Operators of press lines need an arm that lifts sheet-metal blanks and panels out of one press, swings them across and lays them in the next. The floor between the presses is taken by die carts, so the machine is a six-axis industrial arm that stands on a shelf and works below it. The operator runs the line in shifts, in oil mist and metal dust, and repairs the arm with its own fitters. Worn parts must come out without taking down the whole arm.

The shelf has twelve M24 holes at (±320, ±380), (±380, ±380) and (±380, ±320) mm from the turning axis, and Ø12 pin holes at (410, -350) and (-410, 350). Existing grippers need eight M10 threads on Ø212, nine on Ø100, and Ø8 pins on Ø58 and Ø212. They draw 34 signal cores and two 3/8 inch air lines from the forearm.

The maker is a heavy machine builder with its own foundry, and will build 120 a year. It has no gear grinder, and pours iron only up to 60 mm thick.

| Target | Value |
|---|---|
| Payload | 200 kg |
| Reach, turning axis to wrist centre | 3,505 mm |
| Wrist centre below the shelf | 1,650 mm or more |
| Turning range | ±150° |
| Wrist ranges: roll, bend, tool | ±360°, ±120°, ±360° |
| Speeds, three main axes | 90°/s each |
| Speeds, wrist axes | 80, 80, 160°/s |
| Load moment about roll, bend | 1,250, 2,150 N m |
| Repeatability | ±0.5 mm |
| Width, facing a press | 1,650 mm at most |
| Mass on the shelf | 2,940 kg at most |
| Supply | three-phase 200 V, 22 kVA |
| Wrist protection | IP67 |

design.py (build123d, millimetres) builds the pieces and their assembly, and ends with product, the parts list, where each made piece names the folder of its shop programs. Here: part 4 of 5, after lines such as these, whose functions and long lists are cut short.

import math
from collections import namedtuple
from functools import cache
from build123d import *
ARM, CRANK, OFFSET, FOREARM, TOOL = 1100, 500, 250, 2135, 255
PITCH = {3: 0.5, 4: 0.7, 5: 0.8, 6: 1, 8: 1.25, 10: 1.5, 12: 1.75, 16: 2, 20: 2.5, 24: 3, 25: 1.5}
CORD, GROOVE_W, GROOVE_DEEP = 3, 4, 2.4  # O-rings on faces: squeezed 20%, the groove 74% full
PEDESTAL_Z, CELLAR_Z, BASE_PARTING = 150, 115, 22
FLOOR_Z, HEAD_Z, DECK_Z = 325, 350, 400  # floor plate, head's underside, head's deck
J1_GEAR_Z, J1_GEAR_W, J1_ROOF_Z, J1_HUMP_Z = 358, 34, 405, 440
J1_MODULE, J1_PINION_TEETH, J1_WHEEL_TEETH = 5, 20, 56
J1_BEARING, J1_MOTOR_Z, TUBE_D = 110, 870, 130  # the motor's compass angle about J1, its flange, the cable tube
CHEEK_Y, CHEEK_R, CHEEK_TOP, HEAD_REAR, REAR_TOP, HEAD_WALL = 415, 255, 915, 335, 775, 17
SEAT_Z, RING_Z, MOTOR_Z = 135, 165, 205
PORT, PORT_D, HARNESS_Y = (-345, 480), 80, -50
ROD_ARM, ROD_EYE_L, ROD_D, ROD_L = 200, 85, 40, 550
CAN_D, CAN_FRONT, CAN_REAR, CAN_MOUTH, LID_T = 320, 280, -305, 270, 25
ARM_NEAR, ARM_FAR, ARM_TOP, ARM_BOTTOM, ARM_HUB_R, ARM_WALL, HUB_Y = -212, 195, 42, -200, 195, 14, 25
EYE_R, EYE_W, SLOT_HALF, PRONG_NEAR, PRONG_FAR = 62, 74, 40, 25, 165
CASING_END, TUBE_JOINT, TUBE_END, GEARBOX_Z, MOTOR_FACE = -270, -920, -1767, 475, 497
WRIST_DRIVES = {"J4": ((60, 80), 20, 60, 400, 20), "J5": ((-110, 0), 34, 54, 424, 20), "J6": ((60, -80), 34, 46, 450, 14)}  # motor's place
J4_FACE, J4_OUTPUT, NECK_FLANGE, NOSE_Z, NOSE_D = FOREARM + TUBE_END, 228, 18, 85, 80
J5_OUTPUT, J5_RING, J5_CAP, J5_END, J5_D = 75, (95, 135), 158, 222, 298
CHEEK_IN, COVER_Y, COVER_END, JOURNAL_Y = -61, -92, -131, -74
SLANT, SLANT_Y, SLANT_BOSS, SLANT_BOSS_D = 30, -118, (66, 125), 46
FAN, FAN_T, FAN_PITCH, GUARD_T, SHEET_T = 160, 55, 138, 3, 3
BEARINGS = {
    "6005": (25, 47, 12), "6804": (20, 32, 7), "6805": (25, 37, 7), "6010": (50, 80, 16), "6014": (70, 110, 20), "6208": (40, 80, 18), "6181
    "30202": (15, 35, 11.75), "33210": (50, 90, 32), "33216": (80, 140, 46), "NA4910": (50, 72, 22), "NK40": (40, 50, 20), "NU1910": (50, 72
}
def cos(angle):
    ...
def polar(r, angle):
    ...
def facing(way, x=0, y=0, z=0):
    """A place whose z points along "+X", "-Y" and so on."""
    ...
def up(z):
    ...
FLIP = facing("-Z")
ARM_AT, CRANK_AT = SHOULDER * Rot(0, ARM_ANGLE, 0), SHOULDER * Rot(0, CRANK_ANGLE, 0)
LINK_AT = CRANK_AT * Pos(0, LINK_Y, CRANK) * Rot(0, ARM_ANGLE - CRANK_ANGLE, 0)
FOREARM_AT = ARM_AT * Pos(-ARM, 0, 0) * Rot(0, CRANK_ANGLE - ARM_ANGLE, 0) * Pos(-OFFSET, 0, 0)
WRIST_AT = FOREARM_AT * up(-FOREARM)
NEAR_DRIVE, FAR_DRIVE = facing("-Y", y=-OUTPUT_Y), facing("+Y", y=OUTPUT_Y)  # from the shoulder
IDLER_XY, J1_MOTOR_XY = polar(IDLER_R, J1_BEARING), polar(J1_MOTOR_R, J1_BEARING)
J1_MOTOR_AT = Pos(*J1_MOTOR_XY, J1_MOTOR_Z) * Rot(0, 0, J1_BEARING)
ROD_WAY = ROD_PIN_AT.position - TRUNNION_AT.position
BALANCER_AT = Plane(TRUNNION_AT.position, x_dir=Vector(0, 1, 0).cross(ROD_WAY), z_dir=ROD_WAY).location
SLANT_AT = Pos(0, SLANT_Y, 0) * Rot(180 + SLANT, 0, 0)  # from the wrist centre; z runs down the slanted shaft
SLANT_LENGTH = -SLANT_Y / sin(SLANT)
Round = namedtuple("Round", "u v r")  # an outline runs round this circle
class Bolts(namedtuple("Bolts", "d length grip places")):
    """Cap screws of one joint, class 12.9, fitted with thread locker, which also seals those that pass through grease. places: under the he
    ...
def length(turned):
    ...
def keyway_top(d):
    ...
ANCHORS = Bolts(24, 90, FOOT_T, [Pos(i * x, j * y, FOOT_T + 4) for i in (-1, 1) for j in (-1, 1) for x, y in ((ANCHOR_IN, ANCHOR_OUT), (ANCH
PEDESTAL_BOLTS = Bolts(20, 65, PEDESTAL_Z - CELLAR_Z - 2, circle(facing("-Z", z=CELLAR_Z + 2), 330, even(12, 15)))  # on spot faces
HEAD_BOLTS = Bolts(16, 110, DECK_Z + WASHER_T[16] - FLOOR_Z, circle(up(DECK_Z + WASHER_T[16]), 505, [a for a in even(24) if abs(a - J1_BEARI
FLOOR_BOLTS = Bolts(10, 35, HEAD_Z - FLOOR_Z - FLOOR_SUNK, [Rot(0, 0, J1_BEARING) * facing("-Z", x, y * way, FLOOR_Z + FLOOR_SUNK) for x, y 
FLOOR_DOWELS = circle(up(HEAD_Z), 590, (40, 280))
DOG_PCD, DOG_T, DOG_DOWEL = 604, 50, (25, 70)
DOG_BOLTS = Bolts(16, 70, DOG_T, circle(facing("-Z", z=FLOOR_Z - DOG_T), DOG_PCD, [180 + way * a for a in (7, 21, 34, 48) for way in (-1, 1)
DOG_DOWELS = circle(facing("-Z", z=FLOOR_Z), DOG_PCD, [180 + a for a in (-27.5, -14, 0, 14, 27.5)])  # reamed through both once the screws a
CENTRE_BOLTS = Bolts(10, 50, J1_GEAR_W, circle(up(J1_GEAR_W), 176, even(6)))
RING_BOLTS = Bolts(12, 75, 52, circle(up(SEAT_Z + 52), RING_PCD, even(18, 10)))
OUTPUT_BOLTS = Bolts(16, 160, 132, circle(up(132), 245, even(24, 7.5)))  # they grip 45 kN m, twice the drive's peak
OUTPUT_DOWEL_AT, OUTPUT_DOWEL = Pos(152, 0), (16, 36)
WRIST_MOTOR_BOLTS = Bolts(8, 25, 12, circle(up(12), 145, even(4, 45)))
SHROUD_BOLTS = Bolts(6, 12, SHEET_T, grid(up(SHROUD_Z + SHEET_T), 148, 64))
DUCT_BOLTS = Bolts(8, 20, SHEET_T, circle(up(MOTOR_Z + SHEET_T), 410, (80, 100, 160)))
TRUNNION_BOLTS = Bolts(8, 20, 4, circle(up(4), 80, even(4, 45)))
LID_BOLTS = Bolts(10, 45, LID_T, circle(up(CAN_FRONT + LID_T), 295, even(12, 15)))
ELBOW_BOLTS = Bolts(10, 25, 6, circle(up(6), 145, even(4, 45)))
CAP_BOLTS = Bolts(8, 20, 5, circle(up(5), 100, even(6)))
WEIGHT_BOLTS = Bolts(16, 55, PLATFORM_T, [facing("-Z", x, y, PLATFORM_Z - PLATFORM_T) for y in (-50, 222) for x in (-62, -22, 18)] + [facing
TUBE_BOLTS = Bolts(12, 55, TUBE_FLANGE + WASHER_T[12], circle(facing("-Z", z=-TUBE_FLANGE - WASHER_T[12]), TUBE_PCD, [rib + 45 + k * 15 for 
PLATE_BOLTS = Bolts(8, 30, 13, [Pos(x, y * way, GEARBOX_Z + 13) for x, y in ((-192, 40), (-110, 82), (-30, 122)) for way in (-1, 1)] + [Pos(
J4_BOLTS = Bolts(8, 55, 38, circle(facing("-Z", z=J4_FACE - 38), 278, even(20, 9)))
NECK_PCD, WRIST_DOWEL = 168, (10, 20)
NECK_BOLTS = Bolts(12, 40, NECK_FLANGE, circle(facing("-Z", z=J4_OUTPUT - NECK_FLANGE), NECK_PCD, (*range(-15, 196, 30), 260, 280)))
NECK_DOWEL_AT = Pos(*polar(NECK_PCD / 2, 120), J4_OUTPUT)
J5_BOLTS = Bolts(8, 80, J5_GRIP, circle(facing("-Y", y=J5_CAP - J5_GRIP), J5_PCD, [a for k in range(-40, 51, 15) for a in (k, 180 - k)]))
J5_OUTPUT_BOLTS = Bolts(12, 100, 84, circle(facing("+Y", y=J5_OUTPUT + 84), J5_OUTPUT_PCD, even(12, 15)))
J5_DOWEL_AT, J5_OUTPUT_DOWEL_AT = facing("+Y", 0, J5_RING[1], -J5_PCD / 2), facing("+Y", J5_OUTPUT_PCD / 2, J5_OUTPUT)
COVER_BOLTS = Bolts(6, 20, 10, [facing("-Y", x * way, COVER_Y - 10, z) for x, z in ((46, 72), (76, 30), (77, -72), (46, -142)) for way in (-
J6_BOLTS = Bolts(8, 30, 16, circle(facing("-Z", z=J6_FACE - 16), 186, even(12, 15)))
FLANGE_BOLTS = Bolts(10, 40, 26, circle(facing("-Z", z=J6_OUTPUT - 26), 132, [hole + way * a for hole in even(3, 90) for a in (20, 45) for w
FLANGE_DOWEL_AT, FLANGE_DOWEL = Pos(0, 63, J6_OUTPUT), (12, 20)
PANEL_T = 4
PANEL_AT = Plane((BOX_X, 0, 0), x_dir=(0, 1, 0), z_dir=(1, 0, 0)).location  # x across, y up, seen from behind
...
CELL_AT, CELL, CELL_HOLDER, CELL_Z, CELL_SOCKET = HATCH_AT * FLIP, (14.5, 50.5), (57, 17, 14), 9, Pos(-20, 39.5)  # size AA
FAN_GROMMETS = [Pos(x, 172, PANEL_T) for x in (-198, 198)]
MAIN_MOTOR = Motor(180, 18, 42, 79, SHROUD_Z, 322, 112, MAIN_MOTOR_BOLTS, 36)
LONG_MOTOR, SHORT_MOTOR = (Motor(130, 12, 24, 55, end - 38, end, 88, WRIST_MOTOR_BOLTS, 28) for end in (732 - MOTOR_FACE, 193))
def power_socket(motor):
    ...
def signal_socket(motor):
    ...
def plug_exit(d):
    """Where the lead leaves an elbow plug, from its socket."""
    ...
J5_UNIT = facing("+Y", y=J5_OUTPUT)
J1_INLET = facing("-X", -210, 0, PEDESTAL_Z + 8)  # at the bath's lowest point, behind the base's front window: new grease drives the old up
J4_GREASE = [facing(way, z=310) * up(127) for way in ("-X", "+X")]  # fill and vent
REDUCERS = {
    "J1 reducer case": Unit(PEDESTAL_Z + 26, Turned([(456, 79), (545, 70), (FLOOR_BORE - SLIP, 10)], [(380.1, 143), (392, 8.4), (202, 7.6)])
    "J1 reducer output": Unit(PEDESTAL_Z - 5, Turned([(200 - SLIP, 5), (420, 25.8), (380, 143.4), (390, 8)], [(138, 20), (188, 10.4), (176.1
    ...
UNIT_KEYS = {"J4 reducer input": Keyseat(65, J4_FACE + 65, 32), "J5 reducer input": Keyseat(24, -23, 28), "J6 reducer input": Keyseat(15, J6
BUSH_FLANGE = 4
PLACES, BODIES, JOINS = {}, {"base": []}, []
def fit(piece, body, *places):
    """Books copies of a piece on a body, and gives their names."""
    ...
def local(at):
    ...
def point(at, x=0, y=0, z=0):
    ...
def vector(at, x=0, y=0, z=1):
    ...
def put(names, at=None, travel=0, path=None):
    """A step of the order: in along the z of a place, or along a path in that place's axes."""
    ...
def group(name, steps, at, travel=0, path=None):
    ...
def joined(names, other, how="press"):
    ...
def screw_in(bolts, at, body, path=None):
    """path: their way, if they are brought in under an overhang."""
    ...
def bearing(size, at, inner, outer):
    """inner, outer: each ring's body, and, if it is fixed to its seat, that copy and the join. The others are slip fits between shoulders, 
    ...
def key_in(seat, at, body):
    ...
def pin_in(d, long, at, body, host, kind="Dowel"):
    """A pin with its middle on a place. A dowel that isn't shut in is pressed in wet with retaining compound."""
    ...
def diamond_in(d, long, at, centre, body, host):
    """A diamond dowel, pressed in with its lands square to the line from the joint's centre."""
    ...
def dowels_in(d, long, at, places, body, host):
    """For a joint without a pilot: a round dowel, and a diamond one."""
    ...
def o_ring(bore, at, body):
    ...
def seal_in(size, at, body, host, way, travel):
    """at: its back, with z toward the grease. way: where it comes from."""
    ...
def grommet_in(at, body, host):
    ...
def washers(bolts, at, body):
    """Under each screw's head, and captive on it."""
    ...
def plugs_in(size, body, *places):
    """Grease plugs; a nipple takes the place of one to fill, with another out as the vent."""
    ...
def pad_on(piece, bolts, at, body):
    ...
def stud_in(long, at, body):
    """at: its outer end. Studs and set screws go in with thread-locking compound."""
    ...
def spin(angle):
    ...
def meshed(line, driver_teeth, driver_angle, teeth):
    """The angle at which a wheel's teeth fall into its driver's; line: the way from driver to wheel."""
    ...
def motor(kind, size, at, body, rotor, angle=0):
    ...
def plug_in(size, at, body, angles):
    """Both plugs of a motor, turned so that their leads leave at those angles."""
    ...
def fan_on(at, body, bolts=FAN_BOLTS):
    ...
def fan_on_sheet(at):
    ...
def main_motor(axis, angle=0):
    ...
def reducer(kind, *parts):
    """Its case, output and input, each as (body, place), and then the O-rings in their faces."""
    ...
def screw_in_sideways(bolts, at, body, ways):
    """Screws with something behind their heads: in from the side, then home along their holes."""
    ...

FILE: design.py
def turning_axis():
    floor = Pos()
    line = J1_BEARING + 180
    idler_angle = meshed(line, J1_PINION_TEETH, 0, J1_WHEEL_TEETH)
    centre_angle = meshed(line, J1_WHEEL_TEETH, idler_angle, J1_WHEEL_TEETH)
    idler, shaft = Pos(*IDLER_XY, J1_GEAR_Z), Pos(*J1_MOTOR_XY, PINION_SHAFT_Z)
    return [
        put(fit("Base", "base", floor)), put(joined(fit("Cable tube", "base", up(CELLAR_Z)), "Base-1", "glue"), floor, 340),
        put(joined(fit("Tube liner", "base", up(CELLAR_Z)), "Cable tube-1", "rests"), floor, 340),
        *(step for at in STOP_PADS for step in pad_on("Stop pad", STOP_PAD_BOLTS, at, "base")),
        *group("J1 reducer", reducer("J1", ("head", floor), ("base", floor), ("J1 input", spin(centre_angle))), floor, 320), screw_in(PEDESTAL_BOLTS, floor, "base"), *plugs_in(10, "base", J1_INLET),
        stud_in(25, TRUNK_STUD * up(11), "base"), put(fit("Trunk tie", "base", TRUNK_TIE), FLIP, 120),
        put(fit("Washer M24", "base", *(place * up(-4) for place in ANCHORS.places)), floor, 10), screw_in(ANCHORS, floor, "base"),
        *group("floor", [
            put(fit("Floor plate", "head", floor)), put(fit("Stop dog", "head", floor), FLIP, 30), screw_in(DOG_BOLTS, floor, "head"), *(pin_in(*DOG_DOWEL, at * up(11), "head", "Stop dog-1") for at in DOG_DOWELS),
            *dowels_in(16, 40, floor, FLOOR_DOWELS, "head", "Floor plate-1"), put(joined(fit("Idler axle", "head", Pos(*IDLER_XY, HEAD_Z - 20)), "Floor plate-1"), floor, 30),
            put(fit("Grease plug M10", "head", *FLOOR_GREASE), FLIP, 14),
        ], floor, 180),
        put(fit("Centre gear", "J1 input", up(J1_GEAR_Z) * spin(centre_angle)), floor, 100), screw_in(CENTRE_BOLTS, up(J1_GEAR_Z) * spin(centre_angle), "J1 input"),
        *group("idler", [
            put(fit("Idler gear", "J1 idler", idler * spin(idler_angle))),
            put(bearing("6010", idler, ("head",), ("J1 idler", "Idler gear-1")), FLIP, 20), put(fit("Shim 50x58x2", "head", idler * up(16)), floor, 25),
            put(bearing("6010", idler * up(J1_GEAR_W) * FLIP, ("head",), ("J1 idler", "Idler gear-1")), floor, 20),
        ], floor, 80),
        put(fit("Idler spacer", "head", idler * up(J1_GEAR_W)), floor, 40),
        *group("pinion shaft", [
            put(fit("Pinion shaft", "J1 rotor", shaft)), *(key_in(seat, shaft, "J1 rotor") for seat in PINION_SHAFT_KEYS), put(joined(fit("J1 pinion", "J1 rotor", shaft * up(18)), "Pinion shaft-1"), FLIP, 70),
            put(bearing("6208", shaft, ("J1 rotor", "Pinion shaft-1"), ("head", "Floor plate-1", "glue")), FLIP, 30),
        ], floor, 70),
        *group("head", [
            put(fit("Head", "head", floor)), seal_in("130x160x12", up(J1_ROOF_Z + 12) * FLIP, "head", "Head-1", FLIP, 70), *plugs_in(10, "head", J1_OUTLET),
        ], floor, 480),
        seal_in("55x72x8", PINION_SEAL_SEAT.at * up(8 - PINION_SEAL_SEAT.depth) * FLIP, "head", "Head-1", floor, 450),
        put(washers(HEAD_BOLTS, floor, "head"), floor, 10), screw_in(HEAD_BOLTS, floor, "head"), screw_in(FLOOR_BOLTS, floor, "head", [(0, 0, -50), (*polar(400, J1_BEARING), 0)]), put(fit("Coupling sleeve", "J1 rotor", Pos(*J1_MOTOR_XY, SLEEVE_Z)), floor, 150),
        put(fit("Crank buffer", "head", *CRANK_BUFFERS), floor, 30), stud_in(70, HEAD_STUD * up(55), "head"), put(fit("Arm tie", "head", HEAD_TIE), floor, 20),
        put(fit("Harness tray", "head", TRAY_AT), floor, path=[(0, 0, 150), (0, 70, 0), (0, 0, 550)]), screw_in(TRAY_BOLTS, TRAY_AT, "head"),
        *(grommet_in(at, "head", "Head-1") for at in (facing(way, PORT[0], 0, PORT[1]) * up(CHEEK_Y + 3) for way in ("-Y", "+Y"))),
    ]


def shoulder():
    eye = BALANCER_AT * up(ROD_WAY.length) * facing("+Y") * spin(90)
    steps = group("lower arm", [
        put(fit("Lower arm", "arm", ARM_AT)), *(step for at in (ARM_PAD, FOLD_PAD) for step in pad_on("Arm pad", ARM_PAD_BOLTS, ARM_AT * at, "arm")),
        put(fit("Pad spacer", "arm", ARM_AT * LEVER_PAD), ARM_AT, 60), *pad_on("Arm pad", LEVER_PAD_BOLTS, ARM_AT * LEVER_PAD * up(PAD_SPACER_T), "arm"),
        *group("rod eye", [
            put(fit("Rod eye", "rod", eye)), put(bearing("NA4910", eye * up(-11), ("arm", "Rod pin-1"), ("rod", "Rod eye-1")), eye, 40), *plugs_in(8, "rod", eye * EYE_GREASE),
            *(put(fit("Rod spacer", "arm", side * up(11)), side, 20) for side in (eye, eye * FLIP)),
        ], ARM_AT, 120),
        put(joined(fit("Rod pin", "arm", ARM_AT * ROD_SEAT * FLIP), "Lower arm-1"), facing("-Y"), 125), put(fit("Set screw M10x20", "arm", ARM_AT * ROD_LOCK), ARM_AT, 35),
        put(fit("Arm tie", "arm", ARM_AT * ARM_TIE * spin(180)), ARM_AT, path=[(0, 0, 30), (0, 120, 0)]), stud_in(100, ARM_AT * ARM_STUD, "arm"), grommet_in(ARM_AT * HUB_PORT, "arm", "Lower arm-1"),
        put(fit("Harness guide", "arm", ARM_AT * GUIDE_AT), ARM_AT * GUIDE_AT, 80), screw_in(GUIDE_BOLTS, ARM_AT * GUIDE_AT, "arm"),
        *group("crank", [put(fit("Crank", "crank", CRANK_AT)), put(bearing("NCF2932", ARM_AT * facing("+Y", y=HUB_Y - HUB_RACE), ("crank", "Crank-1"), ("arm",)), facing("-Y"), 50)], facing("+Y"), 230),
    ], Pos(), 700)
    for axis, at, link, body, host in (("J2", DRIVES[0], ARM_AT * NEAR_DRIVE, "arm", "Lower arm-1"), ("J3", DRIVES[1], CRANK_AT * FAR_DRIVE, "crank", "Crank-1")):
        steps += [
            diamond_in(*OUTPUT_DOWEL, link * OUTPUT_DOWEL_AT, link, body, host),
            *group(f"{axis} reducer", reducer("Shoulder", ("head", at), (body, link), (f"{axis} rotor", at)), at, 230), screw_in(OUTPUT_BOLTS, link, body),
            put(fit("Ring plate", "head", at), at, 60), screw_in(RING_BOLTS, at, "head"),
            *plugs_in(10, "head", *(at * place for place in RING_GREASE)), o_ring(125, at * up(MOTOR_Z), "head"), *main_motor(axis),
        ]
    duct = DRIVES[0] * DUCT_AT
    return steps + group("duct", [put(fit("Duct", "head", duct)), *fan_on_sheet(duct * DUCT_FAN)], duct, path=[(0, 0, 1), (-90, 160, 0)]) + [screw_in(DUCT_BOLTS, DRIVES[0], "head")]


def balancer():
    """A press closes the springs, and the rod is screwed into its eye with the arm upright, at 0.8 kN."""
    at, back = BALANCER_AT, BALANCER_AT * FLIP
    bushes = [at * end * up(BUSH_FLANGE) * FLIP for end in GUIDE_ENDS]
    cartridge = [
        put(fit("Balancer lid", "balancer", at)), *(put(joined(fit("Rod bush", "balancer", place), "Balancer lid-1"), place * FLIP, 45) for place in bushes),
        put(fit("Piston rod", "rod", at * up(ROD_END - ROD_L)), at, 450), *(put(fit(f"{name} spring", "balancer", at * up(PISTON_Z + SPRINGS[name].seat)), back, 360) for name in reversed(SPRINGS)),
        put(fit("Piston", "rod", at * up(PISTON_Z - 25)), back, 40), screw_in(Bolts(20, 50, 15, [up(PISTON_Z - 25) * FLIP]), at, "rod"),
    ]
    steps = group("balancer", [
        put(fit("Balancer case", "balancer", at)),
        *(put(fit("Thrust washer", "balancer", at * pad * up(-23)), at * pad, 30) for pad in CAN_PADS),
        *(put(bearing("NA4910", at * pad * up(-21), ("head",), ("balancer", "Balancer case-1")), at * pad, 30) for pad in CAN_PADS),
        *group("springs", cartridge, at, 400), screw_in(LID_BOLTS, at, "balancer"), put(fit("Rod stud", "rod", at * up(ROD_END + 30)), at, 45),
        put(joined(fit("Vent cap", "balancer", at * up(CAN_REAR - 0.2)), "Balancer case-1"), back, 20),
    ], back, 900)
    for seat in TRUNNION_SEATS:
        steps += [put(fit("Trunnion pin", "head", seat * up(18 - length(TRUNNION_PIN))), seat, 80), screw_in(TRUNNION_BOLTS, seat, "head"), *plugs_in(10, "head", seat * up(18))]
    return steps


def tube_screws(z):
    """Four to a pocket: in from the side, then home along the tube."""
    at = FOREARM_AT * up(z)
    copies = washers(TUBE_BOLTS, at, "forearm"), fit(f"Screw M12x{TUBE_BOLTS.length}", "forearm", *TUBE_BOLTS.on(at).places)
    return [put(names[4 * k:4 * k + 4], at, path=[(0, 0, -TUBE_BOLTS.length - 2), (*polar(90, -45 - 90 * k), 0)]) for names in copies for k in range(4)]


def bevel_at(at, way, x_way):
    return at * Plane((0, 0, 0), x_dir=x_way, z_dir=way).location


def shim_on(name, at, body):
    """The shim behind a bevel that stands at a place."""
    bore, outside, z = BEVELS[name].shim
    return fit(f"Shim {bore}x{outside}x{MESH_SHIM}", body, at * up(z))


def steadies(shaft):
    """Three bearings and spacers inside the J5 tube, the first close behind J6's bevel; spring and rear stub on them, and one bearing between collars outside."""
    at, stub = FOREARM_AT, shaft * up(J5_REAR_Z)
    slid = lambda names, z: put(names, at, J5_REAR_Z + length(J5_REAR_STUB) + 10 - z)
    steps = []
    for k in range(3):
        z = J5_TUBE_Z + SPIGOT_L + k * STEADY_PITCH
        behind = z + BEARINGS["6804"][2]
        steps += [slid(bearing("6804", at * up(z), ("J6 shaft",), ("J5 shaft",)), z), slid(fit("Steady spacer", "J5 shaft", at * up(behind)), behind)]
    steps += [slid(fit("Steady spring", "J5 shaft", at * up(STEADY_SPRING_Z)), STEADY_SPRING_Z)]
    steps += [slid(joined(fit("J5 rear stub", "J5 shaft", stub), "J5 tube-1", "glue"), J5_REAR_Z), *(pin_in(5, 8, stub * pin * up(-4.3), "J5 shaft", "J5 rear stub-1") for pin in J5_REAR_PINS)]
    collar = lambda z: slid(joined(fit("Steady collar", "J5 shaft", at * up(z)), "J5 tube-1", "glue"), z)
    return [*steps, collar(STEADY_Z - length(STEADY_COLLAR)), slid(bearing("61908", at * up(STEADY_Z), ("J5 shaft",), ("J4 shaft",)), STEADY_Z), collar(STEADY_Z + 12)]


def forearm():
    at, front, wrist = FOREARM_AT, FOREARM_AT * FLIP, WRIST_AT
    shaft = at * spin(90)  # every key of the shafts lies in one plane, and the J6 shaft's cross pins square to it
    steps = [
        put(fit("Elbow casing", "forearm", at)), *(put(bearing("33216", at * seat * up(-ELBOW_RACE), ("arm",), ("forearm", "Elbow casing-1")), at * seat, 50) for seat in CASING_BEARINGS),
        put(fit("Arm tie", "forearm", at * CASING_TIE * spin(-90)), at, path=[(0, 0, -24), (160, 0, 0)]), stud_in(40, at * CASING_STUD, "forearm"), grommet_in(at * CASING_PORT, "forearm", "Elbow casing-1"),
        put(fit("Middle tube", "forearm", at * up(CASING_END)), front, 30), *tube_screws(CASING_END),
        seal_in("78x100x10", at * up(J4_BEARING_Z - J4_SEAL_SEAT.depth), "forearm", "Elbow casing-1", at, 130), put(bearing("6014", at * up(J4_BEARING_Z), ("J4 shaft",), ("forearm", "Elbow casing-1", "glue")), at, 120),
        *group("J4 shaft", [
            put(fit("J4 tube", "J4 shaft", shaft * up(J4_TUBE_Z))), put(joined(fit("J4 stub", "J4 shaft", shaft * up(J4_STUB_Z)), "J4 tube-1", "weld"), at, 20),
            put(joined(fit("J4 journal", "J4 shaft", shaft * up(J4_JOURNAL_Z)), "J4 tube-1", "weld"), front, 20),
            put(joined(fit("J4 front tube", "J4 shaft", shaft * up(J4_FRONT_TUBE_Z)), "J4 journal-1", "weld"), front, 20), put(joined(fit("J4 socket", "J4 shaft", shaft * up(J4_SOCKET_Z)), "J4 front tube-1", "weld"), front, 20),
            put(bearing("61816", at * up(J4_STEADY_Z), ("J4 shaft", "J4 journal-1"), ("forearm",)), at, 1400),
        ], front, 1400),
        put(fit("Front tube", "forearm", at * up(TUBE_JOINT)), front, 850), *tube_screws(TUBE_JOINT),
        key_in(J4_STUB_KEY, shaft * up(J4_STUB_Z), "J4 shaft"), put(joined(fit("J4 wheel", "J4 shaft", shaft * up(J4_BEARING_Z + 20)), "J4 stub-1"), at, 100),
        seal_in("40x47x4", at * up(J4_STUB_Z + J4_STUB.inner[0][1]), "J4 shaft", "J4 stub-1", at, 90),
        put(joined(fit("Needle bearing", "J4 shaft", at * up(J4_STUB_Z + length(J4_STUB) - BEARINGS["NK40"][2])), "J4 stub-1"), at, 90),
        *group("J5 shaft", [
            put(fit("J5 tube", "J5 shaft", shaft * up(J5_TUBE_Z))), put(joined(fit("J5 front stub", "J5 shaft", shaft * up(J5_FRONT_Z)), "J5 tube-1", "weld"), front, 20), *steadies(shaft),
        ], front, 2300),
        key_in(J5_REAR_KEY, shaft * up(J5_REAR_Z), "J5 shaft"), put(fit("J5 wheel", "J5 wheel", shaft * up(WRIST_DRIVES["J5"][3])), at, 80),
        put(fit("Circlip 36", "J5 shaft", shaft * up(WRIST_DRIVES["J5"][3] + length(WHEELS["J5"]) + 0.1)), at, 60),
        *group("J4 reducer", [*reducer("J4", ("forearm", wrist), ("wrist", wrist), ("J4 shaft", wrist * spin(90))), key_in(UNIT_KEYS["J4 reducer input"], wrist * spin(90), "J4 shaft")], front, 420),
        screw_in(J4_BOLTS, wrist, "forearm"), *plugs_in(10, "forearm", *(wrist * place for place in J4_GREASE)),
        *group("nose", [
            put(fit("Bearing nose", "wrist", wrist * up(NOSE_Z))), put(joined(fit("Seal 45x55x7", "wrist", wrist * up(NOSE_Z + 21) * FLIP), "Bearing nose-1"), front, 25),
            put(bearing("61908", wrist * up(NOSE_Z), ("J5 shaft",), ("wrist", "Bearing nose-1", "glue")), front, 20),
        ], front, 200),
        put(shim_on("J5 bevel pinion", wrist, "J5 shaft"), front, 40), key_in(J5_FRONT_KEY, shaft * up(J5_FRONT_Z), "J5 shaft"),
        put(joined(fit("J5 bevel pinion", "J5 shaft", wrist * spin(90)), "J5 front stub-1", "glue"), front, 60),
        *group("J6 shaft", [
            put(fit("J6 bevel pinion", "J6 shaft", wrist * spin(90))), put(shim_on("J6 bevel pinion", wrist, "J6 shaft"), at, 15),
            put(bearing("6805", wrist * up(44), ("J6 shaft", "J6 bevel pinion-1"), ("J5 shaft", "J5 bevel pinion-1", "glue")), at, 15),
            put(joined(fit("J6 shaft", "J6 shaft", shaft * up(J6_BAR_Z)), "J6 bevel pinion-1", "glue"), at, 40), pin_in(5, 28, wrist * facing("+X", z=BEVELS["J6 bevel pinion"].pin[1]), "J6 shaft", "J6 shaft-1"),
        ], front, 2650),
        seal_in("20x26x4", at * up(J5_REAR_Z + J5_REAR_STUB.inner[0][1]), "J5 shaft", "J5 rear stub-1", at, 60), put(fit("J6 wheel", "J6 wheel", shaft * up(WRIST_DRIVES["J6"][3])), at, 50),
        pin_in(5, 32, at * facing("-X", z=WRIST_DRIVES["J6"][3] + J6_PIN_Z), "J6 shaft", "J6 shaft-1"), put(bearing("6005", at * up(J6_BEARING_Z), ("J6 wheel", "J6 wheel-1"), ("forearm",)), at, 20),
        *dowels_in(8, 20, at, PLATE_DOWELS, "forearm", "Elbow casing-1"),
        put(fit("Motor plate", "forearm", at), at, 40),
        screw_in(PLATE_BOLTS, at, "forearm"), *plugs_in(10, "forearm", *(at * place for place in (*PLATE_GREASE, CASE_DRAIN))), *(o_ring(117, at * seat, "forearm") for seat in MOTOR_SEATS.values()),
    ]
    for axis, (xy, pinion_teeth, wheel_teeth, _, _) in WRIST_DRIVES.items():
        angle = meshed(math.degrees(math.atan2(xy[1], xy[0])), wheel_teeth, 90, pinion_teeth)
        kind, size, seat = *WRIST_MOTORS[axis][:2], at * WRIST_MOTOR_AT[axis]
        pinion = at * Pos(*xy, PINION_Z[axis]) * spin(angle)
        lock = pinion * PINION_WORK[axis][0].at * up(keyway_top(24) - 0.3 + 6 - PINION_HUB / 2)
        steps += group(f"{axis} motor", [
            put(motor(kind, size, seat, "forearm", f"{axis} rotor", angle - WRIST_MOTORS[axis][2])), put(fit(f"{axis} pinion", f"{axis} rotor", pinion), front, 60), put(fit("Set screw M6x6", f"{axis} rotor", lock), lock, 10),
        ], at, 110) + [screw_in(WRIST_MOTOR_BOLTS, seat, "forearm")]
    for axis, (_, size, _, plugs) in WRIST_MOTORS.items():
        steps += plug_in(size, at * WRIST_MOTOR_AT[axis], "forearm", plugs)
    plate, back, faces = at * USER_PLATE_AT, at * CASING_BACK, [at * face for face in USER_FACES]
    nuts = [face * up(-PANEL_T) * FLIP for face in faces]
    return steps + [
        *group("user plate", [
            put(fit("User plate", "forearm", plate)), put(fit("User socket", "forearm", faces[0]), plate, 30), put(fit("Nut M25", "forearm", nuts[0]), nuts[0], 25),
            put(fit("Air port", "forearm", *faces[1:]), plate, 20), put(fit("Nut M16", "forearm", *nuts[1:]), nuts[0], 20),
        ], plate, 30), screw_in(USER_BOLTS, plate, "forearm"),
        put(fit("Cable cover", "forearm", back), back, 10), screw_in(BACK_BOLTS, back, "forearm"), put(fit("Grease nipple", "forearm", at * ELBOW_NIPPLE), at * ELBOW_NIPPLE, 10),
    ]

def wrist_unit():
    at, front, near, far = WRIST_AT, WRIST_AT * FLIP, WRIST_AT * facing("-Y"), WRIST_AT * facing("+Y")
    slant, cross = at * SLANT_AT, bevel_at(at * Pos(0, CROSS_SHAFT_Y, 0), (0, 1, 0), (0, 0, 1))
    tip = at * up(-SLANT_LENGTH * cos(SLANT))
    bevels = {
        "Cross bevel": bevel_at(at, (0, -1, 0), (0, 0, 1)), "Side bevel": bevel_at(at * Pos(0, SLANT_Y, 0), (0, 1, 0), (0, 0, -1)), "J5 bevel wheel": bevel_at(at, (0, 1, 0), (0, 0, 1)),
        "Upper slant bevel": bevel_at(slant, (0, 0, 1), (0, -1, 0)), "Lower slant bevel": bevel_at(slant * up(SLANT_LENGTH), (0, 0, -1), (0, -1, 0)), "J6 input bevel": tip * spin(-90),
    }
    bevel = lambda name, body: fit(name, body, bevels[name])
    bonded = lambda name, body, shaft: joined(bevel(name, body), shaft, "glue")
    shim = lambda name, body: shim_on(name, bevels[name], body)
    cross_pin = lambda name, long, body, shaft: pin_in(4, long, bevels[name] * facing("+Y", z=BEVELS[name].pin[1]), body, shaft)
    slanted, sideways = bevels["Upper slant bevel"] * up(SLANT_SHAFT_Z), [(0, -2.5, 4.33), (0, 0, 18), (0, 70, 0)]
    cover = [
        put(fit("Side cover", "tilt", at)), *plugs_in(8, "tilt", at * COVER_GREASE),
        put(bearing("30202", slant * up(SLANT_BOSS[0]), ("slanted shaft",), ("tilt",)), slant, 65), put(joined(fit("Slant spacer", "tilt", slant * up(SLANT_BOSS[0] + SMALL_RACE)), "Side cover-1", "glue"), slant, 60),
        pin_in(4, 10, at * SPACER_PIN * up(-5), "tilt", "Side cover-1", "Spring pin"),
        put(bearing("30202", slant * up(SLANT_BOSS[1] - SMALL_RACE), ("slanted shaft",), ("tilt",)), slant, 15),
        put(shim("Upper slant bevel", "slanted shaft"), at, path=sideways), put(bevel("Upper slant bevel", "slanted shaft"), at, path=sideways),
        put(fit("Slanted shaft", "slanted shaft", slanted), slant, 130), cross_pin("Upper slant bevel", 22, "slanted shaft", "Slanted shaft-1"),
        put(shim("Lower slant bevel", "slanted shaft"), slant, 40), key_in(SLANT_KEY, slanted, "slanted shaft"), put(bonded("Lower slant bevel", "slanted shaft", "Slanted shaft-1"), slant, 40),
    ]
    body = [
        put(fit("Wrist body", "wrist", at)), put(joined(fit("Journal sleeve", "wrist", at * JOURNAL_ROOT), "Wrist body-1", "glue"), near, 25), put(bearing("30202", far * up(-38 - SMALL_RACE), ("cross shaft",), ("wrist",)), far, 130),
        put(bearing("30202", far * up(JOURNAL_Y), ("cross shaft",), ("wrist",)), near, 15), *plugs_in(8, "wrist", *(at * place for place in WRIST_GREASE)),
        diamond_in(*WRIST_DOWEL, at * NECK_DOWEL_AT, at, "wrist", "Wrist body-1"),
    ]
    housing = [
        put(fit("Tilting housing", "tilt", at)), *dowels_in(6, 16, at, COVER_DOWELS, "tilt", "Tilting housing-1"), *plugs_in(8, "tilt", *(at * place for place in TILT_GREASE)),
        diamond_in(*WRIST_DOWEL, at * J5_DOWEL_AT, at, "tilt", "Tilting housing-1"),
    ]
    cross_bevel = [put(bonded("Cross bevel", "cross shaft", "Cross shaft-1")), put(joined(key_in(CROSS_KEY, cross, "cross shaft")["put"], "Cross bevel-1", "glue"), far, 25)]
    j5_input, j6_input = bevels["J5 bevel wheel"] * up(J5_OUTPUT), at * spin(-90)
    j5_drive = [
        *reducer("J5", ("tilt", at * J5_UNIT), ("wrist", at * J5_UNIT), ("J5 input", j5_input)), put(shim("J5 bevel wheel", "J5 input"), near, 50),
        key_in(UNIT_KEYS["J5 reducer input"], j5_input, "J5 input"), put(bonded("J5 bevel wheel", "J5 input", "J5 reducer input-1"), near, 50),
    ]
    j6_drive = [
        *reducer("J6", ("tilt", at), ("flange", at), ("J6 input", j6_input)), put(shim("J6 input bevel", "J6 input"), at, 40),
        key_in(UNIT_KEYS["J6 reducer input"], j6_input, "J6 input"), put(bonded("J6 input bevel", "J6 input", "J6 reducer input-1"), at, 40),
    ]
    return [
        *group("wrist body", body, front, 230), *screw_in_sideways(NECK_BOLTS, at, "wrist", [(math.copysign(120, place.position.X), -30, 0) for place in NECK_BOLTS.places]),
        *group("tilting housing", housing, at, path=[(0, -19, 0), (0, 0, -300)]), diamond_in(*WRIST_DOWEL, at * J5_OUTPUT_DOWEL_AT, at, "wrist", "Wrist body-1"),
        seal_in("55x63x5", at * J5_SEAL_SEAT.at * up(-J5_SEAL_BOSS), "tilt", "Tilting housing-1", near, 45),
        put(bearing("NU1910", far * up(JOURNAL_Y), ("wrist", "Wrist body-1", "glue"), ("tilt", "Tilting housing-1", "glue")), near, 40),
        put(shim("Cross bevel", "cross shaft"), far, 240), *group("cross bevel", cross_bevel, at, path=[(0, 0, -10), (0, 240, 0)]), put(fit("Cross shaft", "cross shaft", cross), near, 90),
        put(shim("Side bevel", "cross shaft"), near, 40), put(bevel("Side bevel", "side bevel"), near, 40), cross_pin("Side bevel", 20, "cross shaft", "Cross shaft-1"),
        *group("J5 drive", j5_drive, far, 130), screw_in(J5_OUTPUT_BOLTS, at, "wrist"), put(fit("J5 cap", "tilt", at * CAP_AT), far, 40), screw_in(J5_BOLTS, at, "tilt"), *plugs_in(10, "tilt", *(at * CAP_AT * place for place in CAP_GREASE)),
        *group("J6 drive", j6_drive, front, 100), screw_in(J6_BOLTS, at, "tilt"),
        put(fit("Cover seal", "tilt", at * COVER_GROOVE.at * up(CORD / 2 - GROOVE_DEEP)), near, 20), *group("side cover", cover, at, path=[(0, -9, 0), (0, 0, 2.5), (0, -110, 0)]), screw_in(COVER_BOLTS, at, "tilt"),
        diamond_in(*FLANGE_DOWEL, at * FLANGE_DOWEL_AT * FLIP, at, "flange", "J6 reducer output-1"),
        put(fit("Tool flange", "flange", at * up(-TOOL)), front, 20), screw_in(FLANGE_BOLTS, at, "flange"),
    ]


def linkage():
    steps = []
    for seat in (ARM_AT * seat for seat in ELBOW_SEATS):
        pin = seat * up(16 - length(ELBOW_PIN))
        steps += [*group(f"elbow pin {len(steps)}", [put(fit("Elbow pin", "arm", pin)), put(fit("Shim", "arm", pin * up(ELBOW_RACE)), seat * FLIP, 50)], seat, 130), screw_in(ELBOW_BOLTS, seat, "arm")]
    link = [put(fit("Link", "link", LINK_AT)), *(put(fit("Grease nipple", "link", LINK_AT * at), LINK_AT * at, 10) for at in LINK_NIPPLES)]
    for body, eyes in (("crank", LINK_EYES[:2]), ("forearm", LINK_EYES[2:])):
        first, second = (put(bearing("33210", LINK_AT * eye * up(-LINK_RACE), (body,), ("link", "Link-1")), LINK_AT * eye, 40) for eye in eyes)
        link += [first, put(fit("Link spacer", body, LINK_AT * eyes[1] * up(-LINK_RACE - length(LINK_SPACER))), LINK_AT * eyes[1], 50), second]
    steps += group("link", link, CRANK_AT, 300)
    for body, at in (("crank", CRANK_AT * facing("+Y", z=CRANK)), ("forearm", FOREARM_AT * facing("+Y", OFFSET, 0, CRANK))):
        steps += [
            put(fit("Link pin", body, at * up(LINK_PIN_Y)), at * FLIP, 140), put(fit("Pin cap", body, at * up(CAP_Y)), at, 60),
            screw_in(CAP_BOLTS, at * up(PRONG_FAR), body), screw_in(LINK_PIN_BOLT, at, body),
        ]
    return steps + [put(fit("Counterweight", "crank", CRANK_AT), CRANK_AT, 200), *screw_in_sideways(WEIGHT_BOLTS, CRANK_AT, "crank", [(0, math.copysign(40, place.position.Y), 0) for place in WEIGHT_BOLTS.places])]


def electrics():
    at, floor = PANEL_AT, Pos()
    panel = [put(fit("Connector plate", "base", at))]
    for piece, places, bolts in (("Cable connector", HAN_SOCKETS, HAN_BOLTS), ("Round connector", ROUND_SOCKETS, SOCKET_BOLTS)):
        panel += [step for place in places for step in (put(fit(piece, "base", at * place), at, 30), screw_in(bolts, at * place, "base"))]
    panel += [
        put(fit("Air port", "base", *(at * place for place in AIR_SOCKETS)), at, 20), put(fit("Nut M16", "base", *(at * place * up(-PANEL_T) * FLIP for place in AIR_SOCKETS)), at * FLIP, 20),
        put(fit("Grommet", "base", *(at * place for place in FAN_GROMMETS)), at, 10),
        put(fit("Standoff", "base", *(at * post for post in BOARD_POSTS)), at * FLIP, 10), put(fit("Encoder board", "base", at * BOARD_AT), at * FLIP, 10), screw_in(Bolts(3, 6, BOARD_T, BOARD_POSTS).on(Pos(0, 0, -BOARD_T)), at, "base"),
    ]
    hatch = [
        put(fit("Hatch", "base", HATCH_AT)), put(joined(fit("Cell holder", "base", CELL_AT), "Hatch-1", "glue"), CELL_AT, 10), put(joined(fit("Backup cell", "base", CELL_AT), "Cell holder-1", "snap"), CELL_AT, 20),
    ]
    return [
        put(fit("Earth lug", "base", EARTH_AT), EARTH_AT, 10), screw_in(Bolts(8, 16, 1.5, [up(1.5)]), EARTH_AT, "base"),
        *group("connector plate", panel, at, 50), screw_in(PANEL_BOLTS, at, "base"), *group("hatch", hatch, HATCH_AT, 30), screw_in(HATCH_BOLTS, HATCH_AT, "base"),
        *(step for place in BASE_FANS for step in fan_on(place, "base")), *fan_on(TOWER_FAN, "head"),
        *(put(fit("Inline plug", body, at * up(-26)), facing("+Y" if at.position.Y > 0 else "-Y"), 60) for body, at in INLINE_PLUGS.values()),
    ]


# Main motors: place, the way their leads leave
MAIN_MOTORS = {"J1": (J1_MOTOR_AT, 90), "J2": (DRIVES[0] * up(MOTOR_Z), 270), "J3": (DRIVES[1] * up(MOTOR_Z), 90)}
# Wrist motors: piece, size, the way their sockets face, the way their leads leave
WRIST_MOTORS = {"J4": ("Short motor", SHORT_MOTOR, 0, (270, 330)), "J5": ("Long motor", LONG_MOTOR, 90, (270, 0)), "J6": ("Short motor", SHORT_MOTOR, 0, (0, 0))}
WRIST_MOTOR_AT = {axis: MOTOR_SEATS[axis] * spin(size[2]) for axis, size in WRIST_MOTORS.items()}


# ================================================================ Cables; their ways inside
# Each line's diameter, and its place in the bundle that twists in the J1 tube
LINES = {
    "J1 power": (22, 18, 36), "J2 power": (22, -8, -42), "J3 power": (22, -8, 42), "J4 power": (14, -12, -6), "J5 power": (14, -12, 10), "J6 power": (14, -12, -22),
    "J1 encoder": (8, 36, 30), "J2 encoder": (8, 10, -48), "J3 encoder": (8, -27, 36), "J4 encoder": (8, 2, -6), "J5 encoder": (8, 2, 10), "J6 encoder": (8, 2, -22),
    "user": (14, 17, -21), "air 1": (12, 17, -5), "air 2": (12, 17, 10),
    "J1 fan": (6, 42, 20), "J2 fan": (6, 20, -44), "J3 fan": (6, -35, 29), "duct fan": (6, 28, -39), "tower fan": (6, 45, 11),
}
BOARD_SOCKETS = {f"J{k + 1} encoder": Pos(-16 + 32 * (k % 2), 26 - 20 * (k // 2)) for k in range(6)}
TRUNK = [Round(u, v, d / 2 + 0.6) for d, u, v in (LINES[name] for name in ("J1 power", "J3 power", "J3 encoder", "J3 fan", "J2 power", "J2 encoder", "duct fan", "tower fan", "J1 encoder"))]
TRUNK_TOP = TRUNK_STUD.position.Z - TRUNK_TIE.position.Z - TIE_BAND - TIE_BOSS
# From the head's tie to the casing's, the wrist's eight lines lie round the user's in a zipped polyurethane sleeve
SLEEVED = {"user": (0, 0)} | {name: polar(16.5, a) for name, a in {"J4 power": 180, "J5 power": 125, "J5 encoder": 82, "air 2": 43, "J4 encoder": 2, "air 1": -39, "J6 encoder": -81, "J6 power": -125}.items()}
HEAD_TIE, ARM_TIE, CASING_TIE = (Pos((stud * up(out)).position) * Rot(0, lean, 0) for stud, out, lean in ((HEAD_STUD, 83.5, 90), (ARM_STUD, -128.5, -90), (CASING_STUD, -69, -45)))
ARM_BOW = [((-215, -160, -120), 0), ((-385, -10, -145), -72), ((-555, 140, -145), 0)]  # place and heading
POWER_PLACES = {"J1": (1, -1), "J2": (1, 0), "J4": (1, 1), "J3": (2, -1), "J5": (2, 0), "J6": (2, 1)}  # connector, and row in it
BOARD_INLET, SOCKET_H = Pos(0, -33), 9
# Between the connector plate and the cellar's tie each line lies in a bow, with 80 of slack or more, so that the plate can be drawn off. Each bow's crown, across the tunnel and up it:
BOW_X = 335
BOWS = {
    "J1 power": (135, 25), "J2 power": (-90, 25), "J3 power": (-10, 80), "J4 power": (-80, 55), "J5 power": (-20, 110), "J6 power": (-50, 115),
    "J1 encoder": (55, 125), "J2 encoder": (-5, 130), "J3 encoder": (80, 90), "J4 encoder": (40, 130), "J5 encoder": (25, 120), "J6 encoder": (30, 130),
    "user": (-140, 60), "air 1": (-135, 90), "air 2": (85, 115),
    "J1 fan": (125, 50), "J2 fan": (-80, 125), "J3 fan": (-25, 65), "duct fan": (-75, 105), "tower fan": (-35, 120),
}


def via(body, at, x, y, z, way):
    """A point of a cable, and its direction there."""
    return body, at * Plane((x, y, z), z_dir=way).location


def leaving(body, at):
    return body, at * FLIP


def s_bend(start, end):
    """Halfway along two like arcs between places that both head along -x."""
    chord = (end.position - start.position).normalized()
    return Plane((start.position + end.position) / 2, z_dir=Vector(1, 0, 0) - chord * 2 * chord.X).location


def trunk(name):
    """From the connector plate through the cellar and up the J1 tube's liner. It lies free for 700 from the cellar's tie to the deck, and J1 twists it 215 degrees a metre."""
    _, u, v = LINES[name]
    if name in BOARD_SOCKETS:
        start = BOARD_AT * BOARD_SOCKETS[name] * up(BOARD_T + SOCKET_H)
    elif "power" in name:
        number, row = POWER_PLACES[name[:2]]
        start = HAN_SOCKETS[number] * Pos(0, 32 * row, -24) * FLIP
    elif "fan" in name:
        start = ROUND_SOCKETS[1] * Pos(*polar(9, 10 * u), -20) * FLIP
    else:
        start = {"user": ROUND_SOCKETS[0] * up(-20), "air 1": AIR_SOCKETS[0] * up(-16), "air 2": AIR_SOCKETS[1] * up(-16)}[name] * FLIP
    ends = [PANEL_AT * start, facing("-X", BOW_X, *BOWS[name]), TRUNK_TIE * Pos(u, v)]
    bow = [ends[0], s_bend(*ends[:2]), ends[1], s_bend(*ends[1:]), ends[2]]
    return [*(("base", at) for at in bow), *((body, Pos(x, 0, z) * Rot(0, lean, 0) * Pos(u, v)) for body, x, z, lean in (("base", 90, 46, -90), ("base", 0, 132, 0), ("head", 0, J1_HUMP_Z - 10, 0)))]


def through_port(name, side, x, z):
    """From the J1 tube through a hollow cheek and out of its port, at (x, z) in the port."""
    head = Pos()
    return [
        *trunk(name), via("head", head, -85 + x, side * 140, 548 + z, (-0.6, side, 0)), via("head", head, -265 + x, side * 312, 535 + z, (-0.7, side, -0.3)),
        via("head", head, PORT[0] + x, side * (CHEEK_Y - 3), PORT[1] + z, (-0.35, side, -0.1)),
    ]


def sleeve():
    """Round a loop on the tray, under the balancer's swing, which gives J2 its slack; into the lower arm's hub; along the arm in a bow; through the guide, and into the casing.
    The loop is 1440 long from the head's tie to the hub's. The bow holds 250 of slack, and folding the elbow draws out 210, which rolls on to the casing's round back. The harness is renewed as one unit, with its plugs."""
    loop = [((275, -160, 485), -90, 0, -25), ((145, -287, 473), 180, 0, -40), ((-190, -287, 473), 180, 0, -60), ((-310, -160, 475), 95, 0, -70), ((-310, -45, 565), 100, 80, -90)]  # place, heading, climb, twist
    return [
        ("head", HEAD_TIE * up(-12)), *(("head", Pos(*at) * spin(heading) * Rot(0, 90 - climb, 0) * spin(twist)) for at, heading, climb, twist in loop),
        ("arm", ARM_AT * HUB_PORT * Rot(0, 180, 0)), ("arm", ARM_AT * ARM_TIE),
        *(("arm", ARM_AT * Pos(*at) * spin(heading) * Rot(0, -90, 0)) for at, heading in ARM_BOW), *(("arm", ARM_AT * GUIDE_AT * up(z)) for z in (-GUIDE_LONG, 0)),
        ("forearm", FOREARM_AT * CASING_PORT * Rot(0, 190, 0)), ("forearm", FOREARM_AT * CASING_TIE * up(6)),
    ]


def along_arm(name):
    return [*trunk(name), *((body, at * Pos(*SLEEVED[name])) for body, at in sleeve())]


def cable(name, finish, stations, d=None):
    return {"d": d or LINES[name][0], "finish": finish, "through": [[body, point(at), vector(at)] for body, at in stations]}


def fan_inlet(at, angle):
    """Where a lead enters a fan's drum, between its flanges."""
    return at * spin(angle) * facing("-X", FAN / 2 - 1, 0, FAN_T / 2)


def fan_cables(name, stations):
    """A fan's lead: in two lengths where it has an inline plug."""
    cuts = [0, *(k for k, (_, at) in enumerate(stations) if any(at == plug for _, plug in INLINE_PLUGS.values())), len(stations)]
    return [cable(name, "light grey plastic", stations[start:end + 1], 6) for start, end in zip(cuts, cuts[1:])]


def base_fan_lead(side):
    floor, grommet = Pos(), PANEL_AT * FAN_GROMMETS[side > 0]
    return [
        leaving("base", fan_inlet(BASE_FANS[side > 0], -15 * side)), via("base", floor, 150, side * 345, 213, (1, 0, 0.1)), via("base", floor, 275, side * 322, 158, (1, -0.4 * side, -0.6)),
        via("base", floor, 420, side * 262, 128, (1, -0.15 * side, 0)), via("base", floor, 505, side * 252, 138, (1, 0, 0.1)), via("base", floor, 538, side * 225, 155, (0, -side, 0.6)),
        leaving("base", grommet * up(6)), leaving("base", grommet * up(-14)),
        via("base", floor, 445, 170 * side, 190, (-0.5 * (side < 0), -side, 0.6)), *[via("base", floor, 425, 70, 216, (0, 1, 0))] * (side < 0),
        leaving("base", PANEL_AT * ROUND_SOCKETS[1] * Pos(2 * side, 0, -20) * FLIP),
    ]


INLINE_PLUGS = {  # one for each fan
    "J2 fan": via("head", Pos(), -500, -640, 596, (-1, -0.3, 0.55)), "duct fan": via("head", Pos(), -682, -500, 640, (-0.6, 0.3, 1)), "near base fan": base_fan_lead(-1)[2], "far base fan": base_fan_lead(1)[2],
    "J3 fan": via("head", Pos(), -525, 585, 606, (-1, 0.3, 0.2)), "J1 fan": via("head", Pos(), -335, 465, 760, (0, 0, 1)), "tower fan": via("head", Pos(), -352, 560, 450, (0, 1, 0)),
}


def harness():
    head, grey, black = Pos(), "light grey plastic", "black rubber"
    cables = []
    for axis, side in (("J2", -1), ("J3", 1), ("J1", 1)):
        at, angle = MAIN_MOTORS[axis]
        for kind, socket, d, x, z in (("power", power_socket, MAIN_MOTOR.socket, -14, 0), ("encoder", signal_socket, 12, -18, -19)):
            x = -x if axis == "J1" else x
            loop = via("head", head, -362 + x, 535, 640, (0, 0, 1)) if axis == "J1" else via("head", head, -392 + x, side * (575 - z), 560 + z, (-0.2, 0.7 * side, 1))
            rise = via("head", head, -372 + x, 518 + 3 * z, 970 - 8.5 * z, (0, 0, 1)) if axis == "J1" else via("head", head, -462, side * 732, 660, (-0.3, 0.15 * side, 1))
            end = leaving("head", at * socket(MAIN_MOTOR) * spin(angle) * plug_exit(d))
            cables.append(cable(f"{axis} {kind}", grey if kind == "power" else black, [*through_port(f"{axis} {kind}", side, x, z), loop, *[rise] * (axis == "J1" or kind == "encoder"), end]))
    shroud = {axis: at * SHROUD_AT * SHROUD_FAN for axis, (at, _) in MAIN_MOTORS.items()}
    inlets = {"J1 fan": (shroud["J1"], 110), "J2 fan": (shroud["J2"], -70), "J3 fan": (shroud["J3"], 70), "duct fan": (DRIVES[0] * DUCT_AT * DUCT_FAN, -20), "tower fan": (TOWER_FAN, 70)}
    fans = {
        "J2 fan": (-1, 4, 18, [via("head", head, -405, -560, 540, (-0.8, -0.8, 0.8)), INLINE_PLUGS["J2 fan"], via("head", head, -620, -640, 622, (-1, 0.1, 0.1))]),
        "duct fan": (-1, -6, 20, [
            via("head", head, -430, -540, 575, (-1, -0.6, 0.7)), via("head", head, -620, -535, 608, (-1, 0.3, -0.1)), INLINE_PLUGS["duct fan"], via("head", head, -790, -452, 822, (-1, 0.6, 0.5)),
        ]),
        "J3 fan": (1, -6, 20, [via("head", head, -430, 540, 575, (-1, 0.6, 0.7)), INLINE_PLUGS["J3 fan"], via("head", head, -620, 610, 622, (-1, 0.1, 0.1))]),
        "J1 fan": (1, 4, 20, [via("head", head, -342, 470, 640, (0, 0, 1)), INLINE_PLUGS["J1 fan"], via("head", head, -330, 450, 930, (0.3, -0.3, 1)), via("head", head, -250, 330, 985, (0.5, -1, 0))]),
        "tower fan": (1, 4, -20, [INLINE_PLUGS["tower fan"]]),
    }
    for name, (side, x, z, outside) in fans.items():
        cables += fan_cables(name, [*through_port(name, side, x, z), *outside, ("head", fan_inlet(*inlets[name]))])
    for side in (-1, 1):
        cables += fan_cables("base fan", base_fan_lead(side))
    over = {
        "J4 power": [], "J4 encoder": [(158, 0, 595, (-0.4, 0.8, 0.6))], "J6 power": [], "J6 encoder": [(172, -44, 575, (-0.3, 0, 1)), (132, -70, 628, (-0.6, -0.5, 1))],
        "J5 power": [(148, 40, 538, (-0.1, 1, 0.1)), (140, 130, 548, (-0.2, 1, 0.2)), (45, 178, 600, (-1, -0.2, 0.3))], "J5 encoder": [(160, 20, 525, (-0.1, 1, 0.4)), (152, 125, 535, (-0.1, 1, 0.1)), (90, 162, 560, (-1, 0, 0.4)), (-55, 150, 645, (-1, -0.5, 0.2))],
    }
    for axis, (_, size, _, angle) in WRIST_MOTORS.items():
        for kind, socket, d in (("power", power_socket, size.socket), ("encoder", signal_socket, 12)):
            _, u, v = LINES[name := f"{axis} {kind}"]
            window = [("forearm", FOREARM_AT * Pos(168 + u, v - 40, z)) for z in (400, 470)]
            end = leaving("forearm", FOREARM_AT * WRIST_MOTOR_AT[axis] * socket(size) * spin(angle[kind == "encoder"]) * plug_exit(d))
            cables.append(cable(name, black, [*along_arm(name), *window, *(via("forearm", FOREARM_AT, *spot) for spot in over[name]), end]))
    for name, face, deep in zip(("user", "air 1", "air 2"), USER_FACES, (22, 16, 16)):
        inside = via("forearm", FOREARM_AT, face.position.X, -50, face.position.Z - 48, (0.1, -0.25, 1))
        cables.append(cable(name, black if name == "user" else "blue plastic", [*along_arm(name), inside, ("forearm", FOREARM_AT * face * up(-deep))]))
    feed = [("base", PANEL_AT * HAN_SOCKETS[0] * Pos(0, -27, -24) * FLIP), via("base", head, 420, -97, 100, (0, -1, 0.3)), leaving("base", PANEL_AT * BOARD_AT * BOARD_INLET * up(BOARD_T + SOCKET_H))]
    earth = [("base", PANEL_AT * HAN_SOCKETS[1] * Pos(0, 49, -24) * FLIP), via("base", head, 420, 85, 128, (-1, 0.5, 0)), leaving("base", EARTH_AT * facing("+X", 26, 0, 3.5))]
    backup = [
        ("base", CELL_AT * Pos(CELL_HOLDER[0] / 2 - 1.5, 0, CELL_HOLDER[2])), via("base", head, 425, -130, 235, (-1, 0.3, 0)), via("base", head, 392, -180, 200, (0, -0.5, -1)),
        leaving("base", PANEL_AT * BOARD_AT * CELL_SOCKET * up(BOARD_T)),
    ]
    cables += [cable("sleeve", black, sleeve(), BUNDLE_D), cable("backup", black, backup, 3)]
    return [*cables, cable("encoders' feed", black, feed, 12), cable("earth", "#9db82c plastic", earth, 6)]

# ================================================================ The list of pieces
BLUE, BLACK = "#0a7fd8 paint", "black paint"
IRON, ALLOY, GEAR, PIN, MILD = "ductile iron", "aluminium A356", "alloy steel 42CrMo4", "steel C45", "structural steel S355"  # all iron castings are grade 500-7
MADE = {
    (IRON, BLUE): ["Base", "Stop dog", "Head", "Ring plate", "Balancer case", "Balancer lid", "Lower arm", "Crank", "Link", "Wrist body", "Tilting housing", "Elbow casing"],
    ("cast steel", BLUE): ["Counterweight"],  # solid, with legs 126 thick, where the foundry pours iron only to 60
    (ALLOY, BLUE): ["Middle tube", "Front tube", "Side cover", "J5 cap"],
    ("aluminium 6061-T6", BLUE): ["Motor plate"],
    (GEAR, "steel"): ["Centre gear", "Idler gear", "J1 pinion", "J4 pinion", "J5 pinion", "J6 pinion", "J4 wheel", "J5 wheel", "J6 wheel", "J6 shaft", "Cross shaft", "Slanted shaft", "Journal sleeve"],
    ("case-hardening steel 16MnCr5", "steel"): ["J4 stub", "J5 rear stub", "J5 front stub"],
    (PIN, BLUE): ["Elbow pin", "Pin cap", "Trunnion pin"],
    (GEAR, BLUE): ["Link pin"],
    (PIN, "steel"): ["Idler axle", "Idler spacer", "Pinion shaft", "Coupling sleeve", "Rod pin", "Piston", "Rod eye", "Bearing nose", "Slant spacer", "Link spacer", "Rod spacer", "Steady collar"],
    (PIN, "#c9a83a zinc"): ["Tool flange"],
    ("hardened shaft steel", "steel"): ["Piston rod"],
    ("aluminium 6061-T6", "aluminium"): ["Steady spacer"],
    (MILD, BLUE): ["Floor plate", "Pad spacer"],
    (MILD, "steel"): ["Cable tube", "J4 socket", "J4 tube", "J4 front tube", "J4 journal", "J5 tube"],
    ("spring steel", "blackened steel"): ["Outer spring", "Middle spring", "Inner spring", "Steady spring"],
    ("steel DC01", BLACK): ["Shroud"],
    ("steel DC01", BLUE): ["Duct", "Connector plate", "Hatch", "User plate", "Cable cover"],
    ("acetal (POM)", "white plastic"): ["Tube liner", "Harness tray"],
    ("PA12", "black plastic"): ["Harness guide"],
    ("FR4", "green"): ["Encoder board"],
}


def thread(at, d, deep, male=False, pitch=None):
    return {"male": male, "d": d, "pitch": pitch or PITCH[d], "from": local(at), "to": local(at * up(-deep))}


def bought(name, finish, material="steel", grams=None, threads=()):
    return {"bought": name, "finish": finish, "material": material, **({"grams": grams} if grams else {}), **({"threads": list(threads)} if threads else {})}

def piece_list():
    pieces = {name: {"folder": name.lower().replace(" ", "_"), "material": material, "finish": finish} for (material, finish), names in MADE.items() for name in names}
    for kind, size, rating, grams in (("Main motor", MAIN_MOTOR, "9 kW 57 N m", (26000, 13000, 8000, 700)), ("Long motor", LONG_MOTOR, "2.9 kW 18.6 N m", (8000, 3600, 2200, 300)), ("Short motor", SHORT_MOTOR, "1.8 kW 11.5 N m", (5600, 2500, 2000, 300))):
        threads = {
            "stator": [thread(power_socket(size) * up(12), size.socket, 12, True, 1.5)], "encoder": [thread(signal_socket(size) * up(6), 12, 6, True, 1)],
            "brake": [thread(hole.at, hole.d, hole.tap) for hole in SHROUD_BOLTS.tapped() if size is MAIN_MOTOR],
        }
        for part, mass in zip(("stator", "rotor", "brake", "encoder"), grams):
            pieces[f"{kind} {part}"] = bought(f"AC servo motor 200 V {rating}, 3000 rpm at most, with thermal sensor, shaft seal, 24 V spring brake and absolute encoder", "steel" if part == "rotor" else BLACK, grams=mass, threads=threads.get(part, ()))
    for kind, rating, grams in (
        ("J1", "hollow, 8800 N m, ratio 57", (88000, 112000, 15000)), ("Shoulder", "9000 N m, ratio 193", (45000, 76000, 2300)), ("J4", "hollow, 1600 N m, ratio 61", (17000, 27000, 2400)),
        ("J5", "2200 N m, ratio 121", (17000, 15000, 750)), ("J6", "780 N m, ratio 81", (6500, 5500, 110)),
    ):
        for part, mass in zip(("case", "output", "input"), grams):
            threads = [thread(hole.at, hole.d, hole.tap) for hole in REDUCERS[f"{kind} reducer {part}"].work if getattr(hole, "tap", 0)]
            pieces[f"{kind} reducer {part}"] = bought(f"cycloidal reducer with main bearings and seals, {rating}", "steel" if part == "input" else BLUE, grams=mass, threads=threads)
    for name, gear in BEVELS.items():
        pieces[name] = bought(f"{name.lower()} gear, module {gear.module}, {gear.count} teeth, shaft angle {2 * gear.cone:g}, hardened and lapped", "steel")
    for name in PLACES:
        kind, size = name.split()[0], name.split()[-1]
        if kind == "Screw":
            pieces[name] = {"bought": f"ISO4762 {size}", "finish": BLUE if size in PAINTED_OVER else "zinc steel" if size in PLATED else "blackened steel"}
        elif kind == "Bearing" and size == "ring":
            size = name.split()[1]
            sort = {"NA": "needle roller bearing", "NC": "full-complement cylindrical roller bearing", "NU": "cylindrical roller bearing"}.get(size[:2], "taper roller bearing" if size[0] == "3" else "ball bearing")
            closure = "open" if size in IN_BATH else {"33": "with a Nilos ring", "NC": "greased for life, between Nilos rings", "NA": "with a seal"}.get(size[:2], "with contact seals")
            pieces[name] = bought(f"{sort} {size}, {closure}", "steel")
        elif kind == "Dowel":
            pieces[name] = bought(f"hardened dowel pin ISO 8734 {size}", "steel")
        elif kind == "Diamond":
            pieces[name] = bought(f"hardened diamond locating pin {size}", "steel")
        elif kind == "Spring":
            pieces[name] = bought(f"coiled spring pin ISO 8748 {size}", "blackened steel")
        elif kind == "Shim":
            pieces[name] = bought(f"shim ring {size}, from a set in steps of 0.05", "steel")
        elif kind == "Stud":
            pieces[name] = {"bought": f"ROD {size}"}
        elif kind == "Key":
            pieces[name] = bought(f"parallel key DIN 6885 A {size}", "steel")
        elif kind == "O-ring":
            pieces[name] = {"bought": f"ORING {size}"}
        elif kind == "Seal":
            pieces[name] = bought(f"radial shaft seal {size}", "black rubber", "rubber FKM")
    return pieces | {
        "Screw M24x90": {**bought("socket cap screw M24x90, class 12.9", "blackened steel", threads=[thread(Pos(), 24, ANCHORS.length, True)]), "hosted": True},
        **{f"Washer M{d}": bought(f"hardened washer ISO 7089 M{d}, 300 HV", BLUE if d == 12 else "blackened steel") for d in (12, 16, 24)},
        "Thrust washer": bought("thrust washer 20 x 61.5, from a set in steps of 0.1", "bronze", "sintered bronze"),
        "Nut M25": bought("lock nut M25 x 1.5", "brass", "brass", threads=[thread(up(6), 25, 6)]), "Grease nipple": bought("grease nipple DIN 71412 A M6", "zinc steel", threads=[thread(Pos(), 6, 5.5, True)]),
        "Set screw M6x6": {"bought": "ISO4026 M6x6"}, "Set screw M10x20": {"bought": "ISO4026 M10x20"}, "Nut M16": {"bought": "ISO4035 M16"}, "Lock nut M5": {"bought": "ISO7040 M5"},
        "Shim": bought("shim ring 80 x 98, from a set in steps of 0.05", "steel"), "Cover seal": bought("O-ring 172x3", "black rubber", "rubber NBR"),
        "Vent cap": bought("vented cap plug 60", "black rubber", "rubber NBR"), "Port grommet": bought("rubber edge sleeve 74 x 80", "black rubber", "rubber NBR"),
        "Trunk tie": bought("cable tie 12 wide with M10 stud mount", "black plastic", "PA6", threads=[thread(facing("+X", TRUNK_TOP + TIE_BAND + TIE_BOSS, TRUNK_STUD.position.Y), 10, TIE_BOSS)]),
        "Arm tie": bought("cable tie 12 wide with M10 stud mount", "black plastic", "PA6", threads=[thread(facing("+X", BUNDLE_D / 2 + TIE_BAND + TIE_BOSS), 10, TIE_BOSS)]),
        "Needle bearing": bought("needle roller bearing NK 40/20, without inner ring", "steel"),
        "Cell holder": bought("self-adhesive AA cell holder with spring contacts and a two-core lead", "black plastic", "ABS", 8), "Backup cell": bought("primary cell ER14505, size AA, 3.6 V", "white plastic", grams=18),
        "Earth lug": bought("ring cable lug M8, 10 mm2", "steel", "copper"),
        "Crank buffer": bought("polyurethane buffer 63 x 63 with M12 stud", "black rubber", "TPU", 280, [thread(Pos(), 12, 20, True)]),
        "Circlip 36": {**bought("circlip DIN 471 36 x 1.75", "blackened steel", "spring steel"), "flexible": True},
        "Rod stud": bought("stud M20x65, class 12.9", "blackened steel", threads=[thread(Pos(), 20, 65, True)]),
        "Grease plug M10": {"bought": "ISO4026 M10x8", "finish": BLUE}, "Grease plug M8": {"bought": "ISO4026 M8x6", "finish": BLUE},
        "Rod bush": bought("flanged sintered bronze bush 40x48x40", "bronze", "sintered bronze"),
        "Stop pad": bought("polyurethane buffer 44 x 34 x 40, 95 Shore A, on a steel plate", BLUE, "TPU", 120),
        "Arm pad": bought("polyurethane buffer 130 x 45 x 25, 95 Shore A, on a steel plate", "black rubber", "TPU", 400),
        "Fan": bought("axial fan 160 x 55, 200 V 35 W", "#2b2926 paint", "aluminium", 900), "Fan guard": bought("wire finger guard 160", "chrome", grams=90),
        "Main power plug": bought("elbow plug, size 32, 6 poles, 80 A steady and 160 A for 3 s", "#3b3a30 paint", "aluminium", 320, [thread(up(12), 36, 12, pitch=1.5)]),
        "Wrist power plug": bought("elbow plug, size 20, 6 poles, 46 A steady and 90 A for 3 s", BLACK, "aluminium", 160, [thread(up(12), 28, 12, pitch=1.5)]),
        "Encoder plug": bought("elbow plug M12, 8 poles", "black plastic", "PA6", 30, [thread(up(6), 12, 6, pitch=1)]),
        "Cable connector": bought("heavy-duty rectangular connector, size 24B, bulkhead housing with six modules, up to 70 A steady and 140 A for 3 s", "grey paint", "aluminium", 520),
        "Round connector": bought("circular flange connector, size 28, with cap", "grey paint", "aluminium", 110),
        "User socket": bought("circular connector, 37 poles, M25 x 1.5 stem, with cap", "aluminium", "aluminium", 90, [thread(Pos(), 25, 22, True)]),
        "Air port": bought("bulkhead air fitting 3/8 with plug", BLUE, "brass", 45, [thread(Pos(), 16, 16, True)]),
        "Inline plug": bought("inline plug and socket, 3 poles, 250 V", "#c9705f plastic", "PA6", 25),
        "Grommet": bought("strain-relief grommet 6 x 12 x 4", "black rubber", "rubber NBR"),
        "Standoff": bought("hexagon standoff M3 x 10, male and female", "brass", "brass", threads=[thread(Pos(), 3, 7), thread(up(-STANDOFF_L), 3, PANEL_T, True)]),
    }


PAINTED_OVER = ("M12x75", "M12x55", "M16x70", "M10x25", "M10x35", "M10x45", "M12x40", "M8x20", "M8x30", "M8x55", "M8x80", "M6x16", "M6x20", "M16x55")
IN_BATH = ("30202", "6014", "NU1910")
PLATED = ("M5x65", "M5x70", "M8x16", "M8x25")


def hinge(name, on, moves, at, span=None, **held):
    axis = {"range": span, "after": {f"J{k}": 0 for k in range(1, 7) if f"J{k}" != name} | held} if span else {}
    return {"name": name, "type": "hinge", "on": on, "moves": moves, "at": point(at), "axis": vector(at), **axis}


def gears(follows, drive, ratio, between, **more):
    return {"follows": follows, "drive": drive, "ratio": ratio, "between": between, **more}
